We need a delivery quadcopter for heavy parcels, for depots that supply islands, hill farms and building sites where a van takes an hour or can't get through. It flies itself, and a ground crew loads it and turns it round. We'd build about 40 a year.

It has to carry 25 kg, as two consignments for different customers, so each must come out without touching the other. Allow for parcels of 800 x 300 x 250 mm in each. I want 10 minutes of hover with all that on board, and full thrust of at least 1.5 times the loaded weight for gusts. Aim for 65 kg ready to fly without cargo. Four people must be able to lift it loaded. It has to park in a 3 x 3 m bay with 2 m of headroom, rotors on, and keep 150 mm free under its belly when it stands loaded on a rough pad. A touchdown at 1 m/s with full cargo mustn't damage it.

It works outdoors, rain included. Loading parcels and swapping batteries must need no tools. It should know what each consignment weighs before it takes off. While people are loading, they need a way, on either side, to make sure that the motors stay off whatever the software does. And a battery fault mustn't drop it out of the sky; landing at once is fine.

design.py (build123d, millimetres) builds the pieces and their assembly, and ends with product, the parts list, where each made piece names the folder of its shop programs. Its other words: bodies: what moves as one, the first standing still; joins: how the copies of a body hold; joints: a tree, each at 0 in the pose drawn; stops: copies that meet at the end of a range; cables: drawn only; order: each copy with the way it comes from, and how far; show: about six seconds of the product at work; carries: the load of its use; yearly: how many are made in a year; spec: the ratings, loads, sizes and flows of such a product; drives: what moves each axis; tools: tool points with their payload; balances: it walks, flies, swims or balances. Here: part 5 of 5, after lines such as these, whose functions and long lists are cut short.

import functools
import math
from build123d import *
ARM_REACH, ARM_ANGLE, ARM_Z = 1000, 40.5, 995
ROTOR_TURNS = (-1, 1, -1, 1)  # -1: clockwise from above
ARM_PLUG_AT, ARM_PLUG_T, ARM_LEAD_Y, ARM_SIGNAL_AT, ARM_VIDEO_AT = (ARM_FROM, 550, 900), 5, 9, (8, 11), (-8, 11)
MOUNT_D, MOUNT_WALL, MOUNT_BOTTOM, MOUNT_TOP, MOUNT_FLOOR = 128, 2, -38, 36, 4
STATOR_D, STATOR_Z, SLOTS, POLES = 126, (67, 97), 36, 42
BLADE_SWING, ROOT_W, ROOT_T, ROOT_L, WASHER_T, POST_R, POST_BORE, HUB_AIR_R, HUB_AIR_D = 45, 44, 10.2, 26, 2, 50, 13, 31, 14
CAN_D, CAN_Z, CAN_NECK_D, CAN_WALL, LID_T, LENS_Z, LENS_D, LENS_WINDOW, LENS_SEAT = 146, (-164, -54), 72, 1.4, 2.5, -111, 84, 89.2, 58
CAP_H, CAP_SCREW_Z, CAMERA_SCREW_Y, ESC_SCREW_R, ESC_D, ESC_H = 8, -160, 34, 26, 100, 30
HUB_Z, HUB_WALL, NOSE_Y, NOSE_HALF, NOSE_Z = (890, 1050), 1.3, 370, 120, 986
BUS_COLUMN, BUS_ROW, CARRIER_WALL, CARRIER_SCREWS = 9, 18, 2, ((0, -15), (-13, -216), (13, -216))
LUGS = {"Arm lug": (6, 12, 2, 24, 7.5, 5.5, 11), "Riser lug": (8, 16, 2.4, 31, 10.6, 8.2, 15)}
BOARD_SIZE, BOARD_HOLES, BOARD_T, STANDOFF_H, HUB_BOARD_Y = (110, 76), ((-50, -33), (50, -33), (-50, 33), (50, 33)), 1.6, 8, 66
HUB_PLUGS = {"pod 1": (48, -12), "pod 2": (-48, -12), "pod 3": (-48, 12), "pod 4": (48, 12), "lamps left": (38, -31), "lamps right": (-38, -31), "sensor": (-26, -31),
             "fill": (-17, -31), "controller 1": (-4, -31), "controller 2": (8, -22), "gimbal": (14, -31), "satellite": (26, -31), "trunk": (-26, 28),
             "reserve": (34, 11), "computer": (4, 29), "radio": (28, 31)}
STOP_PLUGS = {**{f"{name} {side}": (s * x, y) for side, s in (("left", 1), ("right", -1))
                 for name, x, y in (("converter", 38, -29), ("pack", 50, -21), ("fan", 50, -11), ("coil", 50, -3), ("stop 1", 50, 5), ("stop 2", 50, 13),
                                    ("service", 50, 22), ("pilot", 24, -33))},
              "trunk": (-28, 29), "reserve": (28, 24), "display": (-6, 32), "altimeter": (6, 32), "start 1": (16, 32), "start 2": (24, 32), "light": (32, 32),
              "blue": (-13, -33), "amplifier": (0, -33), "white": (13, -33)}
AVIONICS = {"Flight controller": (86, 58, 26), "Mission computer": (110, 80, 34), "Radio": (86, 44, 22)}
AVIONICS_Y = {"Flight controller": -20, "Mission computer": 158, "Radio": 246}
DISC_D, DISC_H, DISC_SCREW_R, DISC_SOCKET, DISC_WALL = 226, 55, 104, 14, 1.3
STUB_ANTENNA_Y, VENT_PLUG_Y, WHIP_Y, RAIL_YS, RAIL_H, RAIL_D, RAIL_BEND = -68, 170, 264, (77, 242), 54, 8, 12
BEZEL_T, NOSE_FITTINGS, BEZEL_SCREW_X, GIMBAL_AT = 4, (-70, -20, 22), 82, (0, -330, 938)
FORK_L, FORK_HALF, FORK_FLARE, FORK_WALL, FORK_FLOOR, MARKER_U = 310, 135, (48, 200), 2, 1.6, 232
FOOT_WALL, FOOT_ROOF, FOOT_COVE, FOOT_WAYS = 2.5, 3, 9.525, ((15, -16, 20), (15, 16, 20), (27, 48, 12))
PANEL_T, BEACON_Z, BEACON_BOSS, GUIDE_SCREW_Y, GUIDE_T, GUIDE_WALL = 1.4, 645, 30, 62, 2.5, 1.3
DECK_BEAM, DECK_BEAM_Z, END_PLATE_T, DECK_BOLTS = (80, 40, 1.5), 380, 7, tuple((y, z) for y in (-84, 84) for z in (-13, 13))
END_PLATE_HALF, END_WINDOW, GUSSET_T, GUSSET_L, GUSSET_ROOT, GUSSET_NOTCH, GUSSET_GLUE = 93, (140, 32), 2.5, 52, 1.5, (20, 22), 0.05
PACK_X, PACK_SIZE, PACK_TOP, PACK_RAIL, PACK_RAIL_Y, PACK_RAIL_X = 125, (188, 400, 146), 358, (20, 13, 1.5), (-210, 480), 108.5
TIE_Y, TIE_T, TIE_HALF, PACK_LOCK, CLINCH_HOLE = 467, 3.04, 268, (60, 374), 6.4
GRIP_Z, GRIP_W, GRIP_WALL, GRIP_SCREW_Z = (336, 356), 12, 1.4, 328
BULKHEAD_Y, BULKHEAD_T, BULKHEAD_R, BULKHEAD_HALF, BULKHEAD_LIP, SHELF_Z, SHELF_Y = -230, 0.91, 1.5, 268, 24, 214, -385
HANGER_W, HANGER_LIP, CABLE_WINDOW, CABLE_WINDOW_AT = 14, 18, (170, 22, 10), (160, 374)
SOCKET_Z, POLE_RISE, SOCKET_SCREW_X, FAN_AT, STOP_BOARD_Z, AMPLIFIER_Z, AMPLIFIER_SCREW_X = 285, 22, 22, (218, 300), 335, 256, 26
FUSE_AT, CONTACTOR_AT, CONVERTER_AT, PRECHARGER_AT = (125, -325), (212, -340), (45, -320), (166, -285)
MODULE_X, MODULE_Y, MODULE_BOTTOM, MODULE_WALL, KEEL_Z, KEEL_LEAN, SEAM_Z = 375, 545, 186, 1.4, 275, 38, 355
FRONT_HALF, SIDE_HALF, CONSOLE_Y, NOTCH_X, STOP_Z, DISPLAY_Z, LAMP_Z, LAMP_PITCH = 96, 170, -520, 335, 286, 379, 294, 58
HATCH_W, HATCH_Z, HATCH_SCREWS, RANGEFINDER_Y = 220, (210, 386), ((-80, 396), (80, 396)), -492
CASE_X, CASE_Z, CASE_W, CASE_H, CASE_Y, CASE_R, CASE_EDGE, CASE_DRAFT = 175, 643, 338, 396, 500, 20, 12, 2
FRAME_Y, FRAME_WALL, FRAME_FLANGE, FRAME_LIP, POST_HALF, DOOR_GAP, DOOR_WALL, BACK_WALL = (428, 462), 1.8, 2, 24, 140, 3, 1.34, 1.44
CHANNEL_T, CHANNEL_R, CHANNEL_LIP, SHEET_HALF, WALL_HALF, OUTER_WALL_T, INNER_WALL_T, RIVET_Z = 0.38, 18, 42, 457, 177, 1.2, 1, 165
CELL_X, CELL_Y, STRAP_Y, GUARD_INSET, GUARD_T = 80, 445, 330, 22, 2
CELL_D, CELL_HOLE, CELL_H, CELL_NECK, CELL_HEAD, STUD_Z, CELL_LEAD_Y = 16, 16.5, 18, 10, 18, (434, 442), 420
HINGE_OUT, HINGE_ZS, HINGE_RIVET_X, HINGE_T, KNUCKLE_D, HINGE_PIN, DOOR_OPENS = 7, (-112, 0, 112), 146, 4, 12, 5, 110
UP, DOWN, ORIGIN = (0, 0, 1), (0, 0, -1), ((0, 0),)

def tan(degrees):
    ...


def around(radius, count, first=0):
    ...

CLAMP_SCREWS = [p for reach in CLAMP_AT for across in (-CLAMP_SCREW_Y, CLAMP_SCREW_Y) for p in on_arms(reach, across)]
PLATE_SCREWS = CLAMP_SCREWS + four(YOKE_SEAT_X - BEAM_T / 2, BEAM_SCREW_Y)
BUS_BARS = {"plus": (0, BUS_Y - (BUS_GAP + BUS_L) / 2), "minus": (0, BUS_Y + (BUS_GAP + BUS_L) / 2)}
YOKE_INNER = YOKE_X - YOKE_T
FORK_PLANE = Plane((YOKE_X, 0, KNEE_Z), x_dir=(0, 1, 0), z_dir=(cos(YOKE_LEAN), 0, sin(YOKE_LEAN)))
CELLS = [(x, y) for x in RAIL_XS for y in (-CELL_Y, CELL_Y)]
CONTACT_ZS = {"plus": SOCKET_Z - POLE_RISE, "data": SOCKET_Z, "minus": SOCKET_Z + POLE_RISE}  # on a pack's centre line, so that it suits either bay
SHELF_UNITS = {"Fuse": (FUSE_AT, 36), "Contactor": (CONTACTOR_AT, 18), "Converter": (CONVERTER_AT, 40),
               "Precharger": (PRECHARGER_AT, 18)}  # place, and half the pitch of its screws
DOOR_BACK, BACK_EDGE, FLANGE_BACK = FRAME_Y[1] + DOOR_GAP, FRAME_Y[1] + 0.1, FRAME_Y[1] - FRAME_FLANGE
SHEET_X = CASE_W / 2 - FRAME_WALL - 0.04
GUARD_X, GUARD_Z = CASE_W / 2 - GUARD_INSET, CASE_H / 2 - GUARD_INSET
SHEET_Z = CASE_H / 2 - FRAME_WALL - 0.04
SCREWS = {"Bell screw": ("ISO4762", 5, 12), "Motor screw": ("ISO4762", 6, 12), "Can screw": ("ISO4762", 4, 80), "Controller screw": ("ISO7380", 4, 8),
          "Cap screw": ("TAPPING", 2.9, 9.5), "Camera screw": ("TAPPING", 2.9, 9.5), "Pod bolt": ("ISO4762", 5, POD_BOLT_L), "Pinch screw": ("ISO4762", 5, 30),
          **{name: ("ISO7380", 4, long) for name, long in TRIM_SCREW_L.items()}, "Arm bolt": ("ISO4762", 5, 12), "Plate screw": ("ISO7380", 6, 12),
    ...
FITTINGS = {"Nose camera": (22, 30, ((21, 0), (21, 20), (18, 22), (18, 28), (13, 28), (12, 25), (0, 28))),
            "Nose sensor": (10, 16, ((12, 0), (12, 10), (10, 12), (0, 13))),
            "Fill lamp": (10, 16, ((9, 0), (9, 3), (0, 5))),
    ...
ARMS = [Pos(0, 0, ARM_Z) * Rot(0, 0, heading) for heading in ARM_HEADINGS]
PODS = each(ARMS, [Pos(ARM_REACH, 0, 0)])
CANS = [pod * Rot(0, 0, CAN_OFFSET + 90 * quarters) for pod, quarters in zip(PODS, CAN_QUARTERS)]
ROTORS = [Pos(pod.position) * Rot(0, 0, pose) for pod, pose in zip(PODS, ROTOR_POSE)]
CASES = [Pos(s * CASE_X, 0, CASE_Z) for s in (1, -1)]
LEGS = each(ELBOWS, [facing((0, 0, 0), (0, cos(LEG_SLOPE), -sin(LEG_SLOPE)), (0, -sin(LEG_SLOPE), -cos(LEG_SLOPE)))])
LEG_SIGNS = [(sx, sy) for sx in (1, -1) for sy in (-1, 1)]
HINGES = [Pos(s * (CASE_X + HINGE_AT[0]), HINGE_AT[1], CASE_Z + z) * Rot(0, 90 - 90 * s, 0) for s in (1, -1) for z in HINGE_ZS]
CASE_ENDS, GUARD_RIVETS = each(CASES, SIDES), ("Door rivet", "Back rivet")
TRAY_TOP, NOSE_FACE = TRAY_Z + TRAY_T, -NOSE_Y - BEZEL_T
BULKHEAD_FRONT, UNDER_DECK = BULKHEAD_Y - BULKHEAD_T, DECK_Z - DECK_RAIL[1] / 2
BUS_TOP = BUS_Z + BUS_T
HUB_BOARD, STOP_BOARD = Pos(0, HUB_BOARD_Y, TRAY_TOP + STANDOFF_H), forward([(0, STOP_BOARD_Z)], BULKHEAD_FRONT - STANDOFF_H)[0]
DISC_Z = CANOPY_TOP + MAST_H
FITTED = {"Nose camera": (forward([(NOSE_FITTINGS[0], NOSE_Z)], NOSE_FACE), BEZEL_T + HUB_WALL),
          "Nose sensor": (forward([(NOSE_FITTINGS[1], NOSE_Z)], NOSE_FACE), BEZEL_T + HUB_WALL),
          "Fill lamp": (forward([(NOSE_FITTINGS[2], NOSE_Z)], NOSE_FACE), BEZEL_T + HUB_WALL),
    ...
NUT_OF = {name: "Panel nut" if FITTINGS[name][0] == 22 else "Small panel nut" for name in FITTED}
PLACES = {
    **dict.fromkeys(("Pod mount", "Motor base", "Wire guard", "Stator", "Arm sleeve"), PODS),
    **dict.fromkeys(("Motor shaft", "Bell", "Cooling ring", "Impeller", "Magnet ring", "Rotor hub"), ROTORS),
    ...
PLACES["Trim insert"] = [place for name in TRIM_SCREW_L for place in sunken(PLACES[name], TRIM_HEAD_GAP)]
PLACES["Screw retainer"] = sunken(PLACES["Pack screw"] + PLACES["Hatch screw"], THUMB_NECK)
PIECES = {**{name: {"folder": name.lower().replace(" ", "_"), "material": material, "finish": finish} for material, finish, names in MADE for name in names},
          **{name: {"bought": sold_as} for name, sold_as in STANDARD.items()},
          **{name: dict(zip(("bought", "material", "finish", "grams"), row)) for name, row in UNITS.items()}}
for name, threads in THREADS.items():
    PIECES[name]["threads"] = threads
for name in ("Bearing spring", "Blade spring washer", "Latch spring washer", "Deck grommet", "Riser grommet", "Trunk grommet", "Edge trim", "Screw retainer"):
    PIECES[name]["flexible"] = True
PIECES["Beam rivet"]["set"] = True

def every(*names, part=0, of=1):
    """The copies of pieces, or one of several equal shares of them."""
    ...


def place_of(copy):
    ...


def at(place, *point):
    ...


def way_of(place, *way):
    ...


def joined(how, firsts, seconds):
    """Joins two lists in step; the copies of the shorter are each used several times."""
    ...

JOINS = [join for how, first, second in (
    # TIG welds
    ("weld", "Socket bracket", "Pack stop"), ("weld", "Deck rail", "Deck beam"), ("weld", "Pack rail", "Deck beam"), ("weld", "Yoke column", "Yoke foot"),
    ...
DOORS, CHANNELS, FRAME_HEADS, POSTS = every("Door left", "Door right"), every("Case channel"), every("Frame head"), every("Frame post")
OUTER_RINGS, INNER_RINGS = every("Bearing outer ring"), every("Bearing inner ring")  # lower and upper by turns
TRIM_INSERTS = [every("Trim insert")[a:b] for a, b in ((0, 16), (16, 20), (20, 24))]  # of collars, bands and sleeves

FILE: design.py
JOINS += (joined("press", OUTER_RINGS[::2], every("Motor base")) + joined("glue", INNER_RINGS[::2], every("Motor shaft"))
          + joined("press", INNER_RINGS[1::2], every("Motor shaft"))
          + [[runner, rib, "glue"] for k in (0, 1) for runner in every("Floor runner", part=k, of=2) for rib in every("Floor rib", part=k, of=2)]
          + joined("glue", every("Latch housing"), DOORS) + joined("glue", every("Latch seal"), DOORS) + joined("glue", every("Floor rib"), CHANNELS[::2])
          + joined("glue", every("Magnet post"), DOORS) + joined("glue", every("Latch magnet"), DOORS) + joined("glue", every("Frame magnet"), FRAME_HEADS[::2])
          + joined("glue", every("Edge strap"), CHANNELS[1::2]) + joined("glue", FRAME_HEADS, CHANNELS[1::2])
          + joined("glue", every("Door gasket"), FRAME_HEADS[::2]) + joined("glue", every("Case back"), FRAME_HEADS[1::2])
          + joined("press", every("Hatch insert"), every("Rear shell left", "Rear shell right")) + joined("press", every("Screw retainer"), every("Pack screw", "Hatch screw"))
          + [join for inserts, piece in zip(TRIM_INSERTS, ("Arm collar", "Arm band", "Arm sleeve")) for join in joined("press", inserts, every(piece))]
          + joined("glue", every("Case steady", part=0, of=2), ["Shoulder right-1", "Shoulder left-1", "Shoulder left-2", "Shoulder right-2"])
          + joined("glue", every("Case steady", part=1, of=2), every("Hub belly")[::-1] * 2))


def frame_pieces(k, end):
    """Sill, head and posts at the front (0) or the rear (1) of a case."""
    posts = POSTS[3 * k + 1:3 * k + 3] if end else [POSTS[3 * k], f"Hinge post-{k + 1}"]
    return f"{('Front', 'Rear')[end]} sill-{k + 1}", FRAME_HEADS[2 * k + end], posts


for k, end in ((0, 0), (0, 1), (1, 0), (1, 1)):
    sill, head, posts = frame_pieces(k, end)
    JOINS += joined("glue", [sill], [CHANNELS[2 * k], *posts]) + joined("glue", [head], posts)

ROTOR_NAMES, CASE_NAMES = ("front left", "front right", "rear right", "rear left"), ("left", "right")
ROTOR_PIECES = ("Motor shaft", "Bell", "Cooling ring", "Impeller", "Magnet ring", "Rotor hub", "Bearing inner ring", "Circlip", "Bell screw", "Top plate",
                "Pivot screw", "Thrust washer", "Blade spring washer")
BODIES, JOINTS, STOPS, DRIVES = {"frame": ["Deck beam-1"]}, [], [], []


def blades_of(k):
    return every("Blade anticlockwise" if ROTOR_TURNS[k] > 0 else "Blade clockwise", part=k // 2, of=2)


def hinge(name, on, copies_moved, place, axis, **more):
    BODIES[name] = copies_moved
    JOINTS.append({"name": name, "type": "hinge", "on": on, "moves": name, "at": list(place.position), "axis": axis, **more})


def stops(joint, first, second, *ends):
    STOPS.extend({"joint": joint, "at": end, "between": [first, second]} for end in ends)


for k, corner in enumerate(ROTOR_NAMES):
    rotor = f"rotor {corner}"
    hinge(rotor, "frame", every(*ROTOR_PIECES, part=k, of=4), ROTORS[k], [0, 0, ROTOR_TURNS[k]])
    # With full cargo a rotor lifts 255 N at 2080 rpm and 15 N m; at 2750 rpm it lifts 445 N and takes 27 N m
    DRIVES.append({"joint": rotor, "by": every("Stator", "Magnet ring", part=k, of=4), "rated": 19, "peak": 33, "speed": 2750 * 6})
    for j, one in enumerate(blades_of(k)):
        pivot, washer = f"blade {corner} {j + 1}", f"Blade spring washer-{4 * k + j + 1}"
        hinge(pivot, rotor, [one], place_of(one), [0, 0, 1], range=[-BLADE_SWING, BLADE_SWING], holds_by=[washer, one])
        stops(pivot, one, f"Rotor hub-{k + 1}", -BLADE_SWING, BLADE_SWING)

for k, side in enumerate(CASE_NAMES):
    door, latches = f"door {side}", [f"latch {side} {height}" for height in ("lower", "upper")]
    fittings = every("Hinge strap", "Strap rivet", "Door rivet", "Latch housing", "Latch spring washer", "Latch seal", "Magnet post", "Door magnet", "Latch magnet", part=k, of=2)
    fittings += every("Corner guard", part=2 * k, of=4)
    hinge(door, "frame", [DOORS[k], *fittings], HINGES[3 * k], [0, 0, 1 - 2 * k], range=[0, DOOR_OPENS], after=dict.fromkeys(latches, 90),
          holds_by=[f"Latch cam-{2 * k + 1}", f"Front sill-{k + 1}"])
    stops(door, DOORS[k], f"Door gasket-{k + 1}", 0)
    stops(door, f"Hinge strap-{3 * k + 1}", f"Hinge post-{k + 1}", DOOR_OPENS)
    for j, latch in enumerate(latches):
        wing, magnet, cam, latch_screw, washer, housing = every("Latch wing", "Wing magnet", "Latch cam", "Latch screw", "Latch spring washer", "Latch housing", part=2 * k + j, of=4)
        hinge(latch, door, [wing, magnet, cam, latch_screw], place_of(wing), [0, -1, 0], range=[0, 90], holds_by=[washer, wing])
        stops(latch, cam, housing, 0, 90)


# ---------------------------------------------------------------- order of assembly

def put(copies_put, way, travel):
    return [{"put": copies_put, "from": list(way), "travel": travel}]


def by_path(copies_put, *moves):
    return [{"put": copies_put, "path": [list(move) for move in moves]}]


def each_put(copies_put, way, travel):
    """Puts copies that come from a direction given in their own coordinates."""
    ways = {}
    for copy in copies_put:
        ways.setdefault(tuple(way_of(place_of(copy), *way)), []).append(copy)
    return [step for one_way, some in ways.items() for step in put(some, one_way, travel)]


def driven(*names, part=0, of=1):
    return [step for name in names for step in each_put(every(name, part=part, of=of), UP, SCREWS[name][2] + 3 if name in SCREWS else 15)]


def group(name, first, *steps):
    return [{"group": name, "steps": [{"put": [first]}, *[step for some in steps for step in some]]}]


def fitted(*names, part=0, of=1):
    """Panel fittings, each followed by its nut."""
    steps = []
    for name in names:
        before = sum(len(PLACES[other]) for other in list(FITTED)[:list(FITTED).index(name)] if NUT_OF[other] == NUT_OF[name])
        for copy in every(name, part=part, of=of):
            number = int(copy.rsplit("-", 1)[1])
            head = [f"Stop head-{number}"] * (name == "Stop button")
            reach = FITTINGS[name][1] + 3
            steps += each_put([copy, *head], UP, reach) + each_put([f"{NUT_OF[name]}-{before + number}"], UP, reach)
    return steps


LEFT, RIGHT, AHEAD, ASTERN, OUT, IN = (1, 0, 0), (-1, 0, 0), (0, -1, 0), (0, 1, 0), (1, 0, 0), (-1, 0, 0)


def yoke_steps(k):
    own, out = functools.partial(every, part=k, of=2), (LEFT, RIGHT)[k]
    panel = group(f"yoke panel {k + 1}", *own("Yoke panel"), fitted("Beacon", part=k, of=2))
    return group(f"yoke {k + 1}", *own("Yoke foot"), put(own("Yoke column"), UP, 30), put(own("Yoke fork"), UP, 60),
                 each_put(own("Handle"), UP, 60), driven("Handle screw", part=k, of=2),
                 by_path(own("Riser grommet", "Trunk grommet"), (0, 0, -10), tuple(-40 * v for v in out)),
                 fitted("Marker lamp", part=k, of=2), panel, put([f"@yoke panel {k + 1}"], out, 30), each_put(own("Case guide"), IN, 30),
                 driven("Panel screw", part=k, of=2)) + put([f"@yoke {k + 1}"], out, 120)


def leg_steps(k):
    own = functools.partial(every, part=k, of=4)
    down = way_of(LEGS[k], *UP)
    foot = group(f"foot {k + 1}", *own("Tee sleeve"), put(own("Foot lug"), UP, 20), put(own("Foot tube"), AHEAD, 340), each_put(own("Foot cap"), DOWN, 70))
    return (group(f"elbow {k + 1}", *own("Side sleeve"), put(own("Elbow plate"), down, 10), put(own("Leg socket"), down, 40))
            + put([f"@elbow {k + 1}"], (0, LEG_SIGNS[k][1], 0), 170)
            + put(own("Leg"), down, 110) + put(own("Leg end"), down, 60) + foot + put([f"@foot {k + 1}"], down, 70))


def arm_steps(k):
    own, out = functools.partial(every, part=k, of=4), way_of(ARMS[k], *OUT)
    lower, upper = map(list, zip(own("Bearing outer ring"), own("Bearing inner ring")))
    rotor = group(f"bell {k + 1}", *own("Bell"), put(own("Cooling ring", "Impeller"), DOWN, 30), put(own("Magnet ring"), DOWN, 10), put(own("Motor shaft"), DOWN, 70),
                  put(own("Rotor hub"), UP, 10), driven("Bell screw", part=k, of=4), put(upper, DOWN, 85))
    motor = group(f"motor {k + 1}", *own("Motor base"), put(lower, DOWN, 12), put(own("Wire guard"), DOWN, 35), put(own("Stator"), UP, 55),
                  put(own("Bearing spring"), UP, 15), rotor, put([f"@bell {k + 1}"], UP, 90), put(own("Circlip"), DOWN, 8))
    can = group(f"can {k + 1}", *own("Pod can"), put(own("Can lid"), UP, 10), each_put(own("Lens bezel"), OUT, 30), put(own("Speed controller"), UP, 80),
                driven("Controller screw", part=k, of=4), put(own("Can spacer"), UP, 35))
    pod = group(f"pod {k + 1}", *own("Pod mount"), motor, put([f"@motor {k + 1}"], UP, 10), driven("Motor screw", part=k, of=4), can,
                put([f"@can {k + 1}"], DOWN, 75), driven("Can screw", part=k, of=4), each_put(own("Pod camera"), UP, 55), driven("Camera screw", part=k, of=4),
                put(own("Pod cap"), DOWN, 15), driven("Cap screw", part=k, of=4))
    root, middle, end = own("Arm plug")
    inserts = [one for some in TRIM_INSERTS for j, one in enumerate(some) if 4 * j // len(some) == k]
    return group(f"arm {k + 1}", *own("Arm tube"), each_put([middle], DOWN, 360), each_put([root], DOWN, 10), each_put([end], UP, 40), pod, put([f"@pod {k + 1}"], out, 60),
                 each_put(own("Arm sleeve"), IN, 760), each_put(own("Arm band"), IN, 420), each_put(own("Arm collar"), DOWN, 250), each_put(inserts, UP, 12),
                 driven("Pod bolt", "Sleeve screw", "Band screw", "Collar screw", part=k, of=4)) + put([f"@arm {k + 1}"], out, 180)


def case_steps(k):
    own = functools.partial(every, part=k, of=2)
    floor, roof = own("Case channel")

    def guards(end):
        return each_put(every("Corner guard", part=2 * k + end, of=4), AHEAD, 30) + driven(GUARD_RIVETS[end], part=k, of=2)

    def frame(name, end, *more):
        sill, head, posts = frame_pieces(k, end)
        return group(f"{name} {k + 1}", sill, put(posts, UP, 20), put([head], UP, 20), *more) + put([f"@{name} {k + 1}"], (AHEAD, ASTERN)[end], 40)

    wings = [group(f"wing {k + 1} {j + 1}", wing, put([magnet], ASTERN, 10)) + put([f"@wing {k + 1} {j + 1}"], AHEAD, 45)
             for j, (wing, magnet) in enumerate(zip(own("Latch wing"), own("Wing magnet")))]
    door = group(f"door {k + 1}", DOORS[k], guards(0), put(own("Hinge strap"), AHEAD, 50), driven("Strap rivet", part=k, of=2), put(own("Latch housing"), ASTERN, 30),
                 put(own("Latch spring washer", "Latch seal"), AHEAD, 30), *wings,
                 put(own("Magnet post", "Latch magnet"), ASTERN, 40), put(own("Door magnet"), ASTERN, 10))
    front = frame("case front", 0, put(own("Door gasket", "Frame magnet"), AHEAD, 15), door, put([f"@door {k + 1}"], AHEAD, 40), each_put(own("Hinge pin"), UP, 42),
                  put(own("Latch cam"), ASTERN, 40), driven("Latch screw", part=k, of=2))
    rear = frame("case rear", 1, group(f"back {k + 1}", *own("Case back"), guards(1)), put([f"@back {k + 1}"], ASTERN, 20))
    return group(f"case {k + 1}", floor, put(own("Floor rib"), UP, 50), put(own("Floor runner"), UP, 50), put(own("Outer wall", "Inner wall"), UP, 50), put([roof], UP, 50),
                 front, rear, driven("Outer rivet", "Post rivet", "Inner rivet", part=k, of=2), put(own("Edge strap"), UP, 50)) + put([f"@case {k + 1}"], AHEAD, 1000)


def board_steps(k, board, way):
    under, over = (every("Board screw", part=2 * k + j, of=4) for j in (0, 1))
    return put(every("Standoff", part=k, of=2), way, 10) + each_put(under, UP, 8) + put(every(board), way, 10) + each_put(over, UP, 8)


def shell_steps(k, shell):
    return group(shell.lower(), f"{shell}-1", fitted(("Lamp button", "Mode switch")[k]), fitted("Service socket", "Pilot lamp", part=k, of=2)) + put(["@" + shell.lower()], AHEAD, 390)


def pack_steps(k):
    def captive(name, share):
        return driven(name, part=k, of=2) + put(every("Screw retainer", part=2 * share + k, of=4), AHEAD, 12)

    grip, hatch = group(f"grip {k + 1}", f"Pack grip-{k + 1}", captive("Pack screw", 0)), group(f"hatch {k + 1}", f"Pack hatch-{k + 1}", captive("Hatch screw", 1))
    return (group(f"pack {k + 1}", f"Battery pack-{k + 1}", grip, put([f"@grip {k + 1}"], ASTERN, 20), driven("Grip screw", part=k, of=2))
            + put([f"@pack {k + 1}"], ASTERN, 780) + hatch + put([f"@hatch {k + 1}"], ASTERN, 70))


UNDER_CLAMPS, UNDER_BEAMS = every("Plate screw")[:len(CLAMP_SCREWS)], every("Plate screw")[len(CLAMP_SCREWS):len(PLATE_SCREWS)]
ORDER = [{"put": ["Deck beam-1"]}, *[step for steps in (
    put(every("Deck rail"), UP, 30), put(every("Pack rail"), DOWN, 30), put(every("Pack stop"), AHEAD, 20), put(every("Socket bracket"), DOWN, 20),
    put(every("Rail tie"), ASTERN, 20), each_put(every("End plate"), DOWN, 50), driven("Beam rivet"), put(every("Pack nut"), AHEAD, 10), put(every("Rail mouth"), ASTERN, 15),
    put(every("Rail liner"), AHEAD, 570), put(every("Deck sheet"), UP, 20), put(every("Guide strip"), UP, 10), driven("Deck grommet"),
    put(every("Load cell"), UP, 25), driven("Cell screw"),
    yoke_steps(0), yoke_steps(1), each_put(every("Deck bolt"), UP, GUSSET_L + 20), put(every("Side tube"), AHEAD, 360), driven("Tube screw"), each_put(every("Gear washer"), UP, 170),
    *[leg_steps(k) for k in range(4)], driven("Leg bolt", "Leg nut", "Clevis bolt", "Clevis nut"),

    group("bulkhead", "Bulkhead-1", put(every("Fan", "Amplifier"), AHEAD, 10), driven("Fan screw", "Amplifier screw"),
          put(every(*SHELF_UNITS), UP, 10), driven("Unit screw"),
          put(every("Edge trim"), AHEAD, 10), board_steps(1, "Stop board", AHEAD)),
    by_path(["@bulkhead"], (0, -26, 0), (0, 0, -70)), each_put(every("Bulkhead screw"), UP, 200),
    by_path(every("Pack socket"), (0, 15, 0), (0, 0, -140)), put(every("Socket screw"), AHEAD, 160),
    put(every("Shelf hanger"), AHEAD, 30), put(every("Hanger screw"), DOWN, 200), driven("Shelf screw"),
    *[group(f"side panel {k + 1}", f"Side panel-{k + 1}", fitted("Stop button", part=k, of=2)) + put([f"@side panel {k + 1}"], DOWN, 240) for k in (0, 1)],
    group("console", "Console-1", put(every("Display"), AHEAD, 30), put(every("Rangefinder"), DOWN, 10), driven("Sensor screw", part=1, of=3),
          driven("Sensor screw", part=2, of=3), fitted("Blue lamp", "White lamp", "Start button")), put(["@console"], AHEAD, 100),
    each_put(every("Flank left", "Flank right"), AHEAD, 390), shell_steps(0, "Front shell left"), shell_steps(1, "Front shell right"),
    *[group(shell.lower(), f"{shell}-1", put(every("Hatch insert", part=k, of=2), ASTERN, 10)) + put(["@" + shell.lower()], ASTERN, 390)
      for k, shell in enumerate(("Rear shell left", "Rear shell right"))],
    put(every("Floor sheet"), DOWN, 20), driven("Module screw"), put(every("Bumper"), DOWN, 10),

    group("hub", "Lower plate-1", put(every("Side beam", "Plate spacer", "Bus carrier"), UP, 20), each_put(UNDER_BEAMS, UP, 15),
          driven("Spacer screw", part=0, of=2), driven("Carrier screw"), put(every("Bus bar"), UP, 20), driven("Bus screw")),
    put(["@hub"], UP, 80), *[by_path(every("Yoke bolt", part=k, of=2), (way, 0, 0), (0, 0, 120)) for k, way in enumerate((-35, 35))], put(every("Arm clamp"), UP, 70),
    *[by_path([one for one in UNDER_CLAMPS if end * place_of(one).position.Y > 0], (0, 0, -15), (0, 500 * end, 0)) for end in (-1, 1)],
    driven("Pinch screw"),  # left loose, and drawn tight through the upper plate's key holes once the arms are in
    group("upper plate", "Upper plate-1", put(every("Damper", "Pillar"), UP, 10), driven("Damper screw", "Pillar screw", part=0, of=2)),
    put(["@upper plate"], UP, 30), driven("Plate screw", "Spacer screw", part=1, of=2),
    group("nose", "Nose-1", put(every("Nose bezel"), AHEAD, 10), driven("Bezel screw"), fitted("Nose camera", "Nose sensor", "Fill lamp"),
          put(every("Gimbal camera"), DOWN, 60), driven("Sensor screw", part=0, of=3)), put(["@nose"], AHEAD, 380),
    each_put(every("Tail"), AHEAD, 380),
    *[by_path([one], (0, 0, -3.6), way_of(place_of(one), 0, -380, 0)) for one in every("Hub belly", "Shoulder left", "Shoulder right")], driven("Shell screw", "Brace screw"),
    put(every("Hub ledge"), UP, 30), put(every("Case steady"), DOWN, 20),
    group("tray", "Avionics tray-1", board_steps(0, "Hub board", UP), put(every(*AVIONICS_Y), UP, 10)), put(["@tray"], UP, 130), driven("Damper screw", part=1, of=2),

    *[arm_steps(k) for k in range(4)], driven("Arm bolt"), put(every(*LUGS), UP, 70), driven("Terminal screw", "Riser screw"), put(every("Bus hood"), UP, 70), driven("Hood screw"),
    group("canopy", "Canopy-1", put(every("Antenna plate"), DOWN, 120), put(every("Mast"), UP, 20), driven("Mast nut"), put(every("Guard rail"), UP, 10),
          driven("Rail screw"), fitted("Whip antenna", "Stub antenna", "Vent plug"), each_put(every("Vent membrane"), UP, 10),
          each_put(every("Canopy grille", "Air scoop"), UP, 10)),
    put(["@canopy"], UP, 130), driven("Pillar screw", part=1, of=2), put(every("Mast collar"), UP, 100),
    group("radome", "Radome base-1", put(every("Satellite antenna"), UP, 10), put(every("Radome"), UP, 40), driven("Radome screw")), put(["@radome"], UP, 20),
    put(every("Blade spring washer"), UP, 15), put(every("Blade clockwise", "Blade anticlockwise"), UP, 30), put(every("Thrust washer"), UP, 10),
    put(every("Top plate"), UP, 10), put(every("Pivot screw"), UP, 32),

    case_steps(0), case_steps(1), driven("Locking screw"),
    pack_steps(0), pack_steps(1)) for step in steps]]

# ---------------------------------------------------------------- electrics
# Rails
#   68.4 V   two 18S 30 Ah packs, 78.3 V full; 245 A in hover, 550 A at full thrust. Each: socket, 355 A fuse, contactor with its pre-charger, a silicone
#            35 mm2 pair side by side up its yoke, bus bars. A pack's contacts are off until its socket closes their pilot loop, and an empty socket is dead.
#            If one pack drops out, the other gives 265 A at 63 V and 280 A at 59 V of its 330 A, and the craft lands at once.
#            A contactor stays open while its pack is over 1 V from the bus. The rail floats: neither pole is tied to the frame
#   12 V     two 10 A converters on the fuses' 5 A taps, joined by diodes on the stop board; 5.5 A, and every branch has its fuse.
#            The converters, the speed controllers' inputs and the packs' monitors are isolated, so no motor current returns through a signal ground.
#            The trunk and the reserve lead climb one yoke each to the hub board.
#            The mode switch is the master switch: at off it shorts both converters' remote inputs, and a broken lead leaves them on
#   5 V      three step-down converters on the hub board: 1 A from the trunk and 1 A from the reserve lead, each of which alone carries the flight
#            controller's 0.6 A, and 0.5 A behind a fuse of its own for the satellite antenna's 0.2 A
# Loads
#   4 motors                      three 10 mm2 phase leads from the pod's speed controller (120 A, 200 A peak), which has a 16 mm2 pair from the bus bars,
#                                 and its own PWM line and CAN 1 from the hub board; it reads the rotor's angle from the windings and brakes electrically
#   2 stop buttons                each has a contact, a lead and a plug in each of the stop board's two channels. A channel has its own fuse and relay, which
#                                 the start button latches and a capacitor holds through 0.3 s, and feeds one pre-charger and through it one contactor's coil.
#                                 Either button cuts both coils and leaves the avionics on: nothing bridges them. But a contactor that welds shut keeps its
#                                 pack on the bus, so the motors can still run. The flight controller only reads each
#                                 channel's buttons and coil, through resistors and the reserve lead; it stops the motors if a button opens in one channel
#                                 alone on the ground, and doesn't arm while the channels disagree
#   2 fans, console lamps         12 V from the stop board, the lamps through the lamp button
#   8 load cells                  a bridge lead each to the amplifier
#   packs' monitors, amplifier, display, altimeter, service sockets        12 V and CAN 2 from the stop board
#   flight controller                                                      two leads from the hub board: 5 V, PWM and CAN 2; reserve 5 V, CAN 1 and the readings
#   satellite antenna with the compass                                     its own 5 V, and CAN 1, from the hub board
#   computer, radio                                                        12 V and CAN 1 from the hub board, Ethernet between them
#   nose sensor, fill lamp, camera bracket, yoke lamps                     12 V from the hub board, and CAN 2
#   6 cameras                     a coaxial lead each to the computer, for video and supply
# CAN 1 runs at 250 kbit/s and CAN 2 at 125, which bear these stubs; the motors follow their PWM lines, and CAN 1 only if those fall silent.
# Each lead has a locking plug of its own; the coil leads' plugs are of another series, which enters no other socket.
# Plugs, the lugs off the bus bars, the hooks of the packs' cords and the ties that hold the leads to rails and plates are not drawn
RED, BLACK_LEAD, PHASE, SIGNAL = "red rubber", "black rubber", "orange rubber", "grey rubber"


def cable(d, finish, *corners):
    """A lead through corner points; each corner is rounded to a little over three diameters."""
    points = [Vector(p) for p in corners]
    ways = [(b - a).normalized() for a, b in zip(points, points[1:])]
    through = [(points[0], ways[0])]
    for corner, a, b in zip(points[1:], ways, ways[1:]):
        back = 3.2 * d * tan(a.get_angle(b) / 2)
        through += [(corner - a * back, a), (corner + b * back, b)]
    return {"d": d, "finish": finish, "through": [["frame", list(p), list(way)] for p, way in (*through, (points[-1], ways[-1]))]}


def side_of(s, *points):
    return [(s * x, y, z) for x, y, z in points]


def up_fork(y, along, depth):
    return tuple(FORK_PLANE.from_local_coords((y, along, -depth)))


def from_hub_board(plug, rise):
    return [at(HUB_BOARD, *HUB_PLUGS[plug], z) for z in (BOARD_T, rise)]


def from_stop_board(plug, rise):
    return [at(STOP_BOARD, *STOP_PLUGS[plug], z) for z in (BOARD_T, rise)]


def rear_of(name, k=0, beyond=0):
    return at(PLACES[name][k], 0, 0, -FITTINGS[name][1] - beyond)


def run(d, finish, s, *corners):
    return cable(d, finish, *side_of(s, *corners))


RISER_X, TRUNK_X, OVER_PACKS = YOKE_INNER + FOOT_WAYS[0][0] + 2, YOKE_INNER + FOOT_WAYS[-1][0], CABLE_WINDOW_AT[1]
POLES_OF = (("plus", 1, RED), ("minus", -1, BLACK_LEAD))
COMPUTER_TOP, RADIO_TOP = (TRAY_TOP + AVIONICS[name][2] for name in ("Mission computer", "Radio"))


def terminal(bar, row):
    """The mouth of a lug on the +x side. A bar's rows -1, 0 and 1 serve the front arms, the risers and the rear arms."""
    _, _, _, reach, d, _, _ = LUGS["Arm lug" if row else "Riser lug"]
    return (BUS_COLUMN + reach, BUS_BARS[bar][1] + row * BUS_ROW, BUS_TOP + d / 2)


def riser(s, bar, pole):
    """From under the deck, through foot, column and the fork's rear prong, and under the arms' leads to a bus bar."""
    end, y = terminal(bar, 0), 56 - 6 * pole
    return side_of(s, (RISER_X, -16 * pole, UNDER_DECK), (RISER_X, -16 * pole, 520), (406.5, y, 700), up_fork(y, 0, 28.5), up_fork(y, 55, 31.5),
                   up_fork(y + 34, 186, 20), up_fork(y - 12, 284, 20), (168 + 5 * pole, y - 26, end[2]), (87 - 2 * pole, *end[1:]), end)


def to_computer(s, y):
    x = AVIONICS["Mission computer"][0] / 2
    return side_of(s, (x + 22, AVIONICS_Y["Mission computer"] + y, COMPUTER_TOP - 14), (x, AVIONICS_Y["Mission computer"] + y, COMPUTER_TOP - 14))


def side_cables(s, side):
    (fuse_x, fuse_y), (switch_x, switch_y), (converter_x, converter_y), studs = FUSE_AT, CONTACTOR_AT, CONVERTER_AT, BULKHEAD_Y - 10
    (charger_x, charger_y), charger_top, low = PRECHARGER_AT, SHELF_Z + 14, SHELF_Z + 12
    plus, data, minus = ((PACK_X, studs, z) for z in CONTACT_ZS.values())
    switch_back = rear_of("Mode switch")
    return [
        run(11, RED, s, plus, (fuse_x, fuse_y + 28, SHELF_Z + 39.5)),
        run(11, RED, s, (fuse_x, fuse_y - 28, SHELF_Z + 34), (fuse_x, fuse_y - 28, 315), (switch_x - 14, switch_y, 315), (switch_x - 14, switch_y, SHELF_Z + 62)),
        cable(11, RED, *side_of(s, (switch_x + 14, switch_y, SHELF_Z + 62), (switch_x + 14, switch_y, OVER_PACKS), (switch_x + 14, -180, OVER_PACKS),
                                (325, -100, UNDER_DECK), (325, -16, UNDER_DECK)), *riser(s, "plus", 1)),
        cable(11, BLACK_LEAD, *side_of(s, minus, (PACK_X, -282, minus[2]), (180, -282, OVER_PACKS), (180, -170, OVER_PACKS), (295, -120, 388),
                                       (295, -60, UNDER_DECK), (295, 16, UNDER_DECK)), *riser(s, "minus", -1)),
        run(3, RED, s, (fuse_x - 14, fuse_y - 20, low), (converter_x + 29, fuse_y - 20, low)),
        run(3, BLACK_LEAD, s, minus, (100, -262, minus[2]), (94, -262, low), (94, -290, low), (converter_x + 29, -290, low)),
        cable(5, SIGNAL, *from_stop_board(f"converter {side}", 52), *side_of(s, (converter_x - 10, converter_y + 26, SHELF_Z + 28))),
        cable(3, SIGNAL, switch_back, rear_of("Mode switch", 0, 30), *side_of(s, (converter_x, converter_y - 80, low), (converter_x, converter_y - 48, low))),
        cable(4, SIGNAL, *from_stop_board(f"pack {side}", 26), *side_of(s, (PACK_X, studs - 25, SOCKET_Z), data)),
        cable(4, SIGNAL, *from_stop_board(f"coil {side}", 60), *side_of(s, (charger_x - 6, charger_y - 10, 275), (charger_x - 6, charger_y, charger_top))),
        run(4, SIGNAL, s, (charger_x, charger_y - 25, SHELF_Z + 8), (charger_x, switch_y, SHELF_Z + 8), (switch_x - 27, switch_y, SHELF_Z + 8)),
        run(3, RED, s, (charger_x - 14, charger_y - 18, SHELF_Z + 8), (fuse_x + 14, charger_y - 18, SHELF_Z + 8)),
        run(3, RED, s, (charger_x + 8, charger_y, charger_top), (charger_x + 8, charger_y, SHELF_Z + 56), (switch_x + 14, charger_y, SHELF_Z + 56),
            (switch_x + 14, switch_y + 4, SHELF_Z + 56)),
        cable(4, SIGNAL, *from_stop_board(f"fan {side}", 16), *side_of(s, (160, -250, 326), (FAN_AT[0] - 30, -250, 320))),
        *[cable(3, SIGNAL, *from_stop_board(f"stop {channel} {side}", 22), *side_of(s, (285, -261, 344 + up), (285, -200, 310 + up), (255, -150, STOP_Z + up),
                                                                                    (255, 0, STOP_Z + up), (NOTCH_X - 44, 0, STOP_Z + up))) for channel, up in ((1, -4), (2, 4))],
        cable(4, SIGNAL, *from_hub_board(f"lamps {side}", 26), *side_of(s, (160, -10, 1070), (190, -10, ARM_Z), up_fork(0, 284, 10), up_fork(0, MARKER_U + 11, 10))),
        cable(4, SIGNAL, *side_of(s, up_fork(-11, MARKER_U, 10), up_fork(-76, 200, 10), up_fork(-52, 60, 31), up_fork(-50, 0, 29), (412, -30, 720), (412, 0, 690),
                                  (412, 0, BEACON_Z)), rear_of("Beacon", (1 - s) // 2))]


def cell_cable(k):
    """Out of its rail, along it over the bulkhead, and down to the amplifier."""
    (x, y), port = CELLS[k], 21 - 6 * k
    end, beside, drop = math.copysign(1, y), x - 24, -300 + 8 * math.copysign(1, y)
    return cable(3, SIGNAL, (x, y - end * CELL_D / 2, UNDER_DECK), (x, end * CELL_LEAD_Y, UNDER_DECK), (beside, end * CELL_LEAD_Y, UNDER_DECK), (beside, drop, UNDER_DECK),
                 (beside, drop, 390), (port, drop, 390), (port, drop, AMPLIFIER_Z), (port, BULKHEAD_FRONT - 16, AMPLIFIER_Z))


# From a lug toward a front (-1) or a rear (1) arm; the plus lead to the rear arm crosses over the others
BUS_ROUTES = {("plus", -1): ((52, 0, 0),), ("minus", -1): ((16, 0, 0), (46, 0, 15)), ("plus", 1): ((27, 0, 0), (35, 34, 28), (38, 110, 28)), ("minus", 1): ((30, 0, 0),)}


def arm_cables(k):
    arm, pod, (s, end) = ARMS[k], PODS[k], (math.copysign(1, v) for v in tuple(PODS[k].position)[:2])
    top, leads = MOUNT_BOTTOM + ESC_H, []
    for bar, pole, finish in POLES_OF:
        start, across = terminal(bar, end), -ARM_LEAD_Y * pole
        aside = side_of(s, start, *[(start[0] + x, start[1] + y, start[2] + z) for x, y, z in BUS_ROUTES[bar, end]])
        corner = at(arm, 70 if end > 0 else 180 - 8 * pole, s * across, 0)
        twist = [at(arm, 260, -across, 0), at(arm, 380, 0, across / 2), at(arm, 500, across, 0)] * (s < 0)  # so that all controllers are wired alike
        leads.append(cable(8, finish, *aside, corner, *twist, at(pod, -80, across, 0), at(pod, -28, across, top + 4)))
    down = (s * 128, end * 58, 1006)
    return [*leads,
            cable(5, SIGNAL, *from_hub_board(f"pod {k + 1}", 30), (s * 140, 20 + end * 30, 1075), down, at(arm, 180, *ARM_SIGNAL_AT),
                  at(pod, -60, *ARM_SIGNAL_AT), at(pod, -20, 18, top + 2.5)),
            *[cable(6, PHASE, at(pod, 39 + x, y, top), at(pod, 55 + x, y, STATOR_Z[0] - 5)) for x, y in around(3.6, 3)],
            cable(3, BLACK_LEAD, *to_computer(s, end * 10)[::-1], (s * 112, end * 44, 1062), (s * 112, end * 52, 1006), at(arm, 180, *ARM_VIDEO_AT), at(pod, -60, *ARM_VIDEO_AT),
                  at(pod, 0, 0, top + 20), at(pod, 0, 0, LENS_Z), at(CANS[k], LENS_SEAT - 38, 0, LENS_Z))]


def to_console(plug, name, k=0, aside=0, rise=150):
    return cable(4, SIGNAL, *from_stop_board(plug, rise), *[Vector(rear_of(name, k, beyond)) + Vector(aside, 0, 0) for beyond in (30, 0)])


def to_nose(d, finish, start, *end):
    """Over the avionics, and down past the front edge of the hub's plates."""
    return cable(d, finish, *start, (end[0][0] * 0.7 - 14, -70, 1106), (end[0][0], -258, 1062), (end[0][0], -262, NOSE_Z), *end)


def to_avionics(plug, name, d=4, rise=46):
    x, y = HUB_PLUGS[plug][0], AVIONICS_Y[name]
    return cable(d, SIGNAL, *from_hub_board(plug, rise), (x, y, TRAY_TOP + STANDOFF_H + rise), (x, y, TRAY_TOP + AVIONICS[name][2]))

def door_cord(s, side):
    """From a rivet of the frame to one of the door. It hangs in a loop inside, and is taut when the door reaches its stops."""
    wall, hang, low = 4 - SHEET_X, 10 - GUARD_X, RIVET_Z - 262
    loop = [(wall, -CELL_Y, RIVET_Z), (wall + 9, -CELL_Y, RIVET_Z), (wall + 9, -CELL_Y, low), (hang, -CELL_Y, low), (hang, -CELL_Y, RIVET_Z),
            (hang, -DOOR_BACK - 8, RIVET_Z), (-GUARD_X, 14 - CASE_Y, GUARD_Z), (-GUARD_X, 4 - CASE_Y, GUARD_Z)]
    cord = cable(2, "black fabric", *side_of(s, *[(CASE_X + x, y, CASE_Z + z) for x, y, z in loop]))
    for point in cord["through"]:
        point[0] = f"door {side}" if point[1][1] < -FRAME_Y[1] else "frame"
    return cord


def pack_cord(s):
    """From the rail tie's upper edge to a hook round an arm of the pack's grip. It stops the pack half a metre out, still in its rails."""
    return run(3, "black fabric", s, (PACK_X + 25, TIE_Y - TIE_T / 2, DECK_BEAM_Z + 9.4),
               (PACK_X + PACK_LOCK[0] - GRIP_W / 2 - 1.6, PACK_SIZE[1] / 2 + 12, sum(GRIP_Z) / 2))


CABLES = [
    door_cord(1, "left"), door_cord(-1, "right"), pack_cord(1), pack_cord(-1), *side_cables(1, "left"), *side_cables(-1, "right"), *[lead for k in range(4) for lead in arm_cables(k)],
    *map(cell_cable, range(len(CELLS))), cable(4, SIGNAL, *from_stop_board("amplifier", 30), (0, BULKHEAD_FRONT - 30, AMPLIFIER_Z + 14), (0, BULKHEAD_FRONT - 16, AMPLIFIER_Z + 14)),
    cable(7, SIGNAL, *from_stop_board("trunk", 36), *side_of(-1, (110, -277, OVER_PACKS), (110, -140, OVER_PACKS), (200, -100, OVER_PACKS), (345, -100, 380), (345, -48, UNDER_DECK),
                                                             (TRUNK_X, -48, UNDER_DECK), (TRUNK_X, -48, 520), (406, -64, 700), up_fork(-64, 0, 28), up_fork(-66, 55, 30),
                                                             up_fork(-102, 186, 16), up_fork(-30, 288, 12), (176, -24, 1006), (150, -24, 1095)), *from_hub_board("trunk", 42)[::-1]),
    cable(5, SIGNAL, *from_stop_board("reserve", 36), (110, -277, OVER_PACKS), (110, -140, OVER_PACKS), (200, -95, OVER_PACKS), (277, -95, 385), (277, -55, UNDER_DECK),
          (277, 48, UNDER_DECK), (TRUNK_X, 48, UNDER_DECK), (TRUNK_X, 48, 520), (404, 70, 690), up_fork(70, 0, 31.5), up_fork(70, 55, 34.5), up_fork(110, 186, 20),
          up_fork(64, 284, 20), (176, 52, 1006), (160, 76, 1095), *from_hub_board("reserve", 42)[::-1]),
    to_console("blue", "Blue lamp"), to_console("white", "White lamp"), to_console("light", "Lamp button"),
    *[to_console(f"start {channel}", "Start button", aside=x, rise=24) for channel, x in ((1, -4), (2, 4))],
    *[to_console(f"{plug} {side}", name, k, rise=rise) for plug, name, rise in (("service", "Service socket", 120), ("pilot", "Pilot lamp", 150)) for k, side in enumerate(CASE_NAMES)],
    cable(4, SIGNAL, *from_stop_board("display", 150), (0, CONSOLE_Y + 40, DISPLAY_Z), (0, CONSOLE_Y, DISPLAY_Z)),
    cable(4, SIGNAL, *from_stop_board("altimeter", 150), (0, RANGEFINDER_Y + 10, 250), (0, RANGEFINDER_Y, 225), (0, RANGEFINDER_Y, MODULE_BOTTOM)),
    *[to_nose(4, SIGNAL, from_hub_board(plug, 40), rear_of(name)) for plug, name in (("sensor", "Nose sensor"), ("fill", "Fill lamp"))],
    to_nose(4, SIGNAL, from_hub_board("gimbal", 40), (2.5, GIMBAL_AT[1], NOSE_Z - 14), (2.5, *GIMBAL_AT[1:])),
    to_nose(3, BLACK_LEAD, [*to_computer(1, -30)[::-1], (60, 20, 1098)], (-2.5, GIMBAL_AT[1], NOSE_Z - 14), (-2.5, *GIMBAL_AT[1:])),
    to_nose(3, BLACK_LEAD, [*to_computer(-1, -30)[::-1], (-60, 20, 1098)], rear_of("Nose camera")),
    *[to_avionics(f"controller {k}", "Flight controller", 5, 35) for k in (1, 2)], to_avionics("computer", "Mission computer"), to_avionics("radio", "Radio"),
    cable(5, SIGNAL, *[(-12, AVIONICS_Y[name], z) for name, z in (("Mission computer", COMPUTER_TOP), ("Mission computer", 1102), ("Radio", 1102), ("Radio", RADIO_TOP))]),
    cable(4, SIGNAL, *from_hub_board("satellite", 30), (0, 0, 1135), (0, 0, DISC_Z + DISC_SOCKET + 2)),
    cable(3, BLACK_LEAD, (0, WHIP_Y, RADIO_TOP), rear_of("Whip antenna")),
    cable(3, BLACK_LEAD, (-28, AVIONICS_Y["Radio"], RADIO_TOP), (-28, AVIONICS_Y["Radio"], 1115), (-28, STUB_ANTENNA_Y + 30, 1115), rear_of("Stub antenna", 0, 32), rear_of("Stub antenna"))]


ROTOR_JOINTS = [f"rotor {corner}" for corner in ROTOR_NAMES]
LATCH_JOINTS, DOOR_JOINTS = ([name for name in BODIES if name.startswith(kind)] for kind in ("latch", "door"))
PAYLOAD_KG = 25

product = {
    "name": "Heavy-lift delivery quadcopter",
    "yearly": 40,
    "pieces": PIECES,
    "bodies": BODIES,
    "joins": JOINS,
    "joints": JOINTS,
    "stops": STOPS,
    "drives": DRIVES,
    "balances": True,
    "tools": [{"on": floor, "at": at(case, 0, 0, -SHEET_Z), "payload_kg": PAYLOAD_KG / 2} for floor, case in zip(every("Case channel")[::2], CASES)],
    "carries": [{"on": every("Floor runner"), "newtons": round(PAYLOAD_KG * 9.8)}],
    "cables": CABLES,
    "order": ORDER,
    "show": [{"light": True, "seconds": 0.2},
             {"move": dict.fromkeys(ROTOR_JOINTS, 1440), "seconds": 3, "steady": True},
             {"move": dict.fromkeys(LATCH_JOINTS, 90), "seconds": 0.8},
             {"move": dict.fromkeys(DOOR_JOINTS, DOOR_OPENS), "seconds": 2}],
    "spec": {"grams": 65000, "volts": 68.4, "watts": 16700},
}
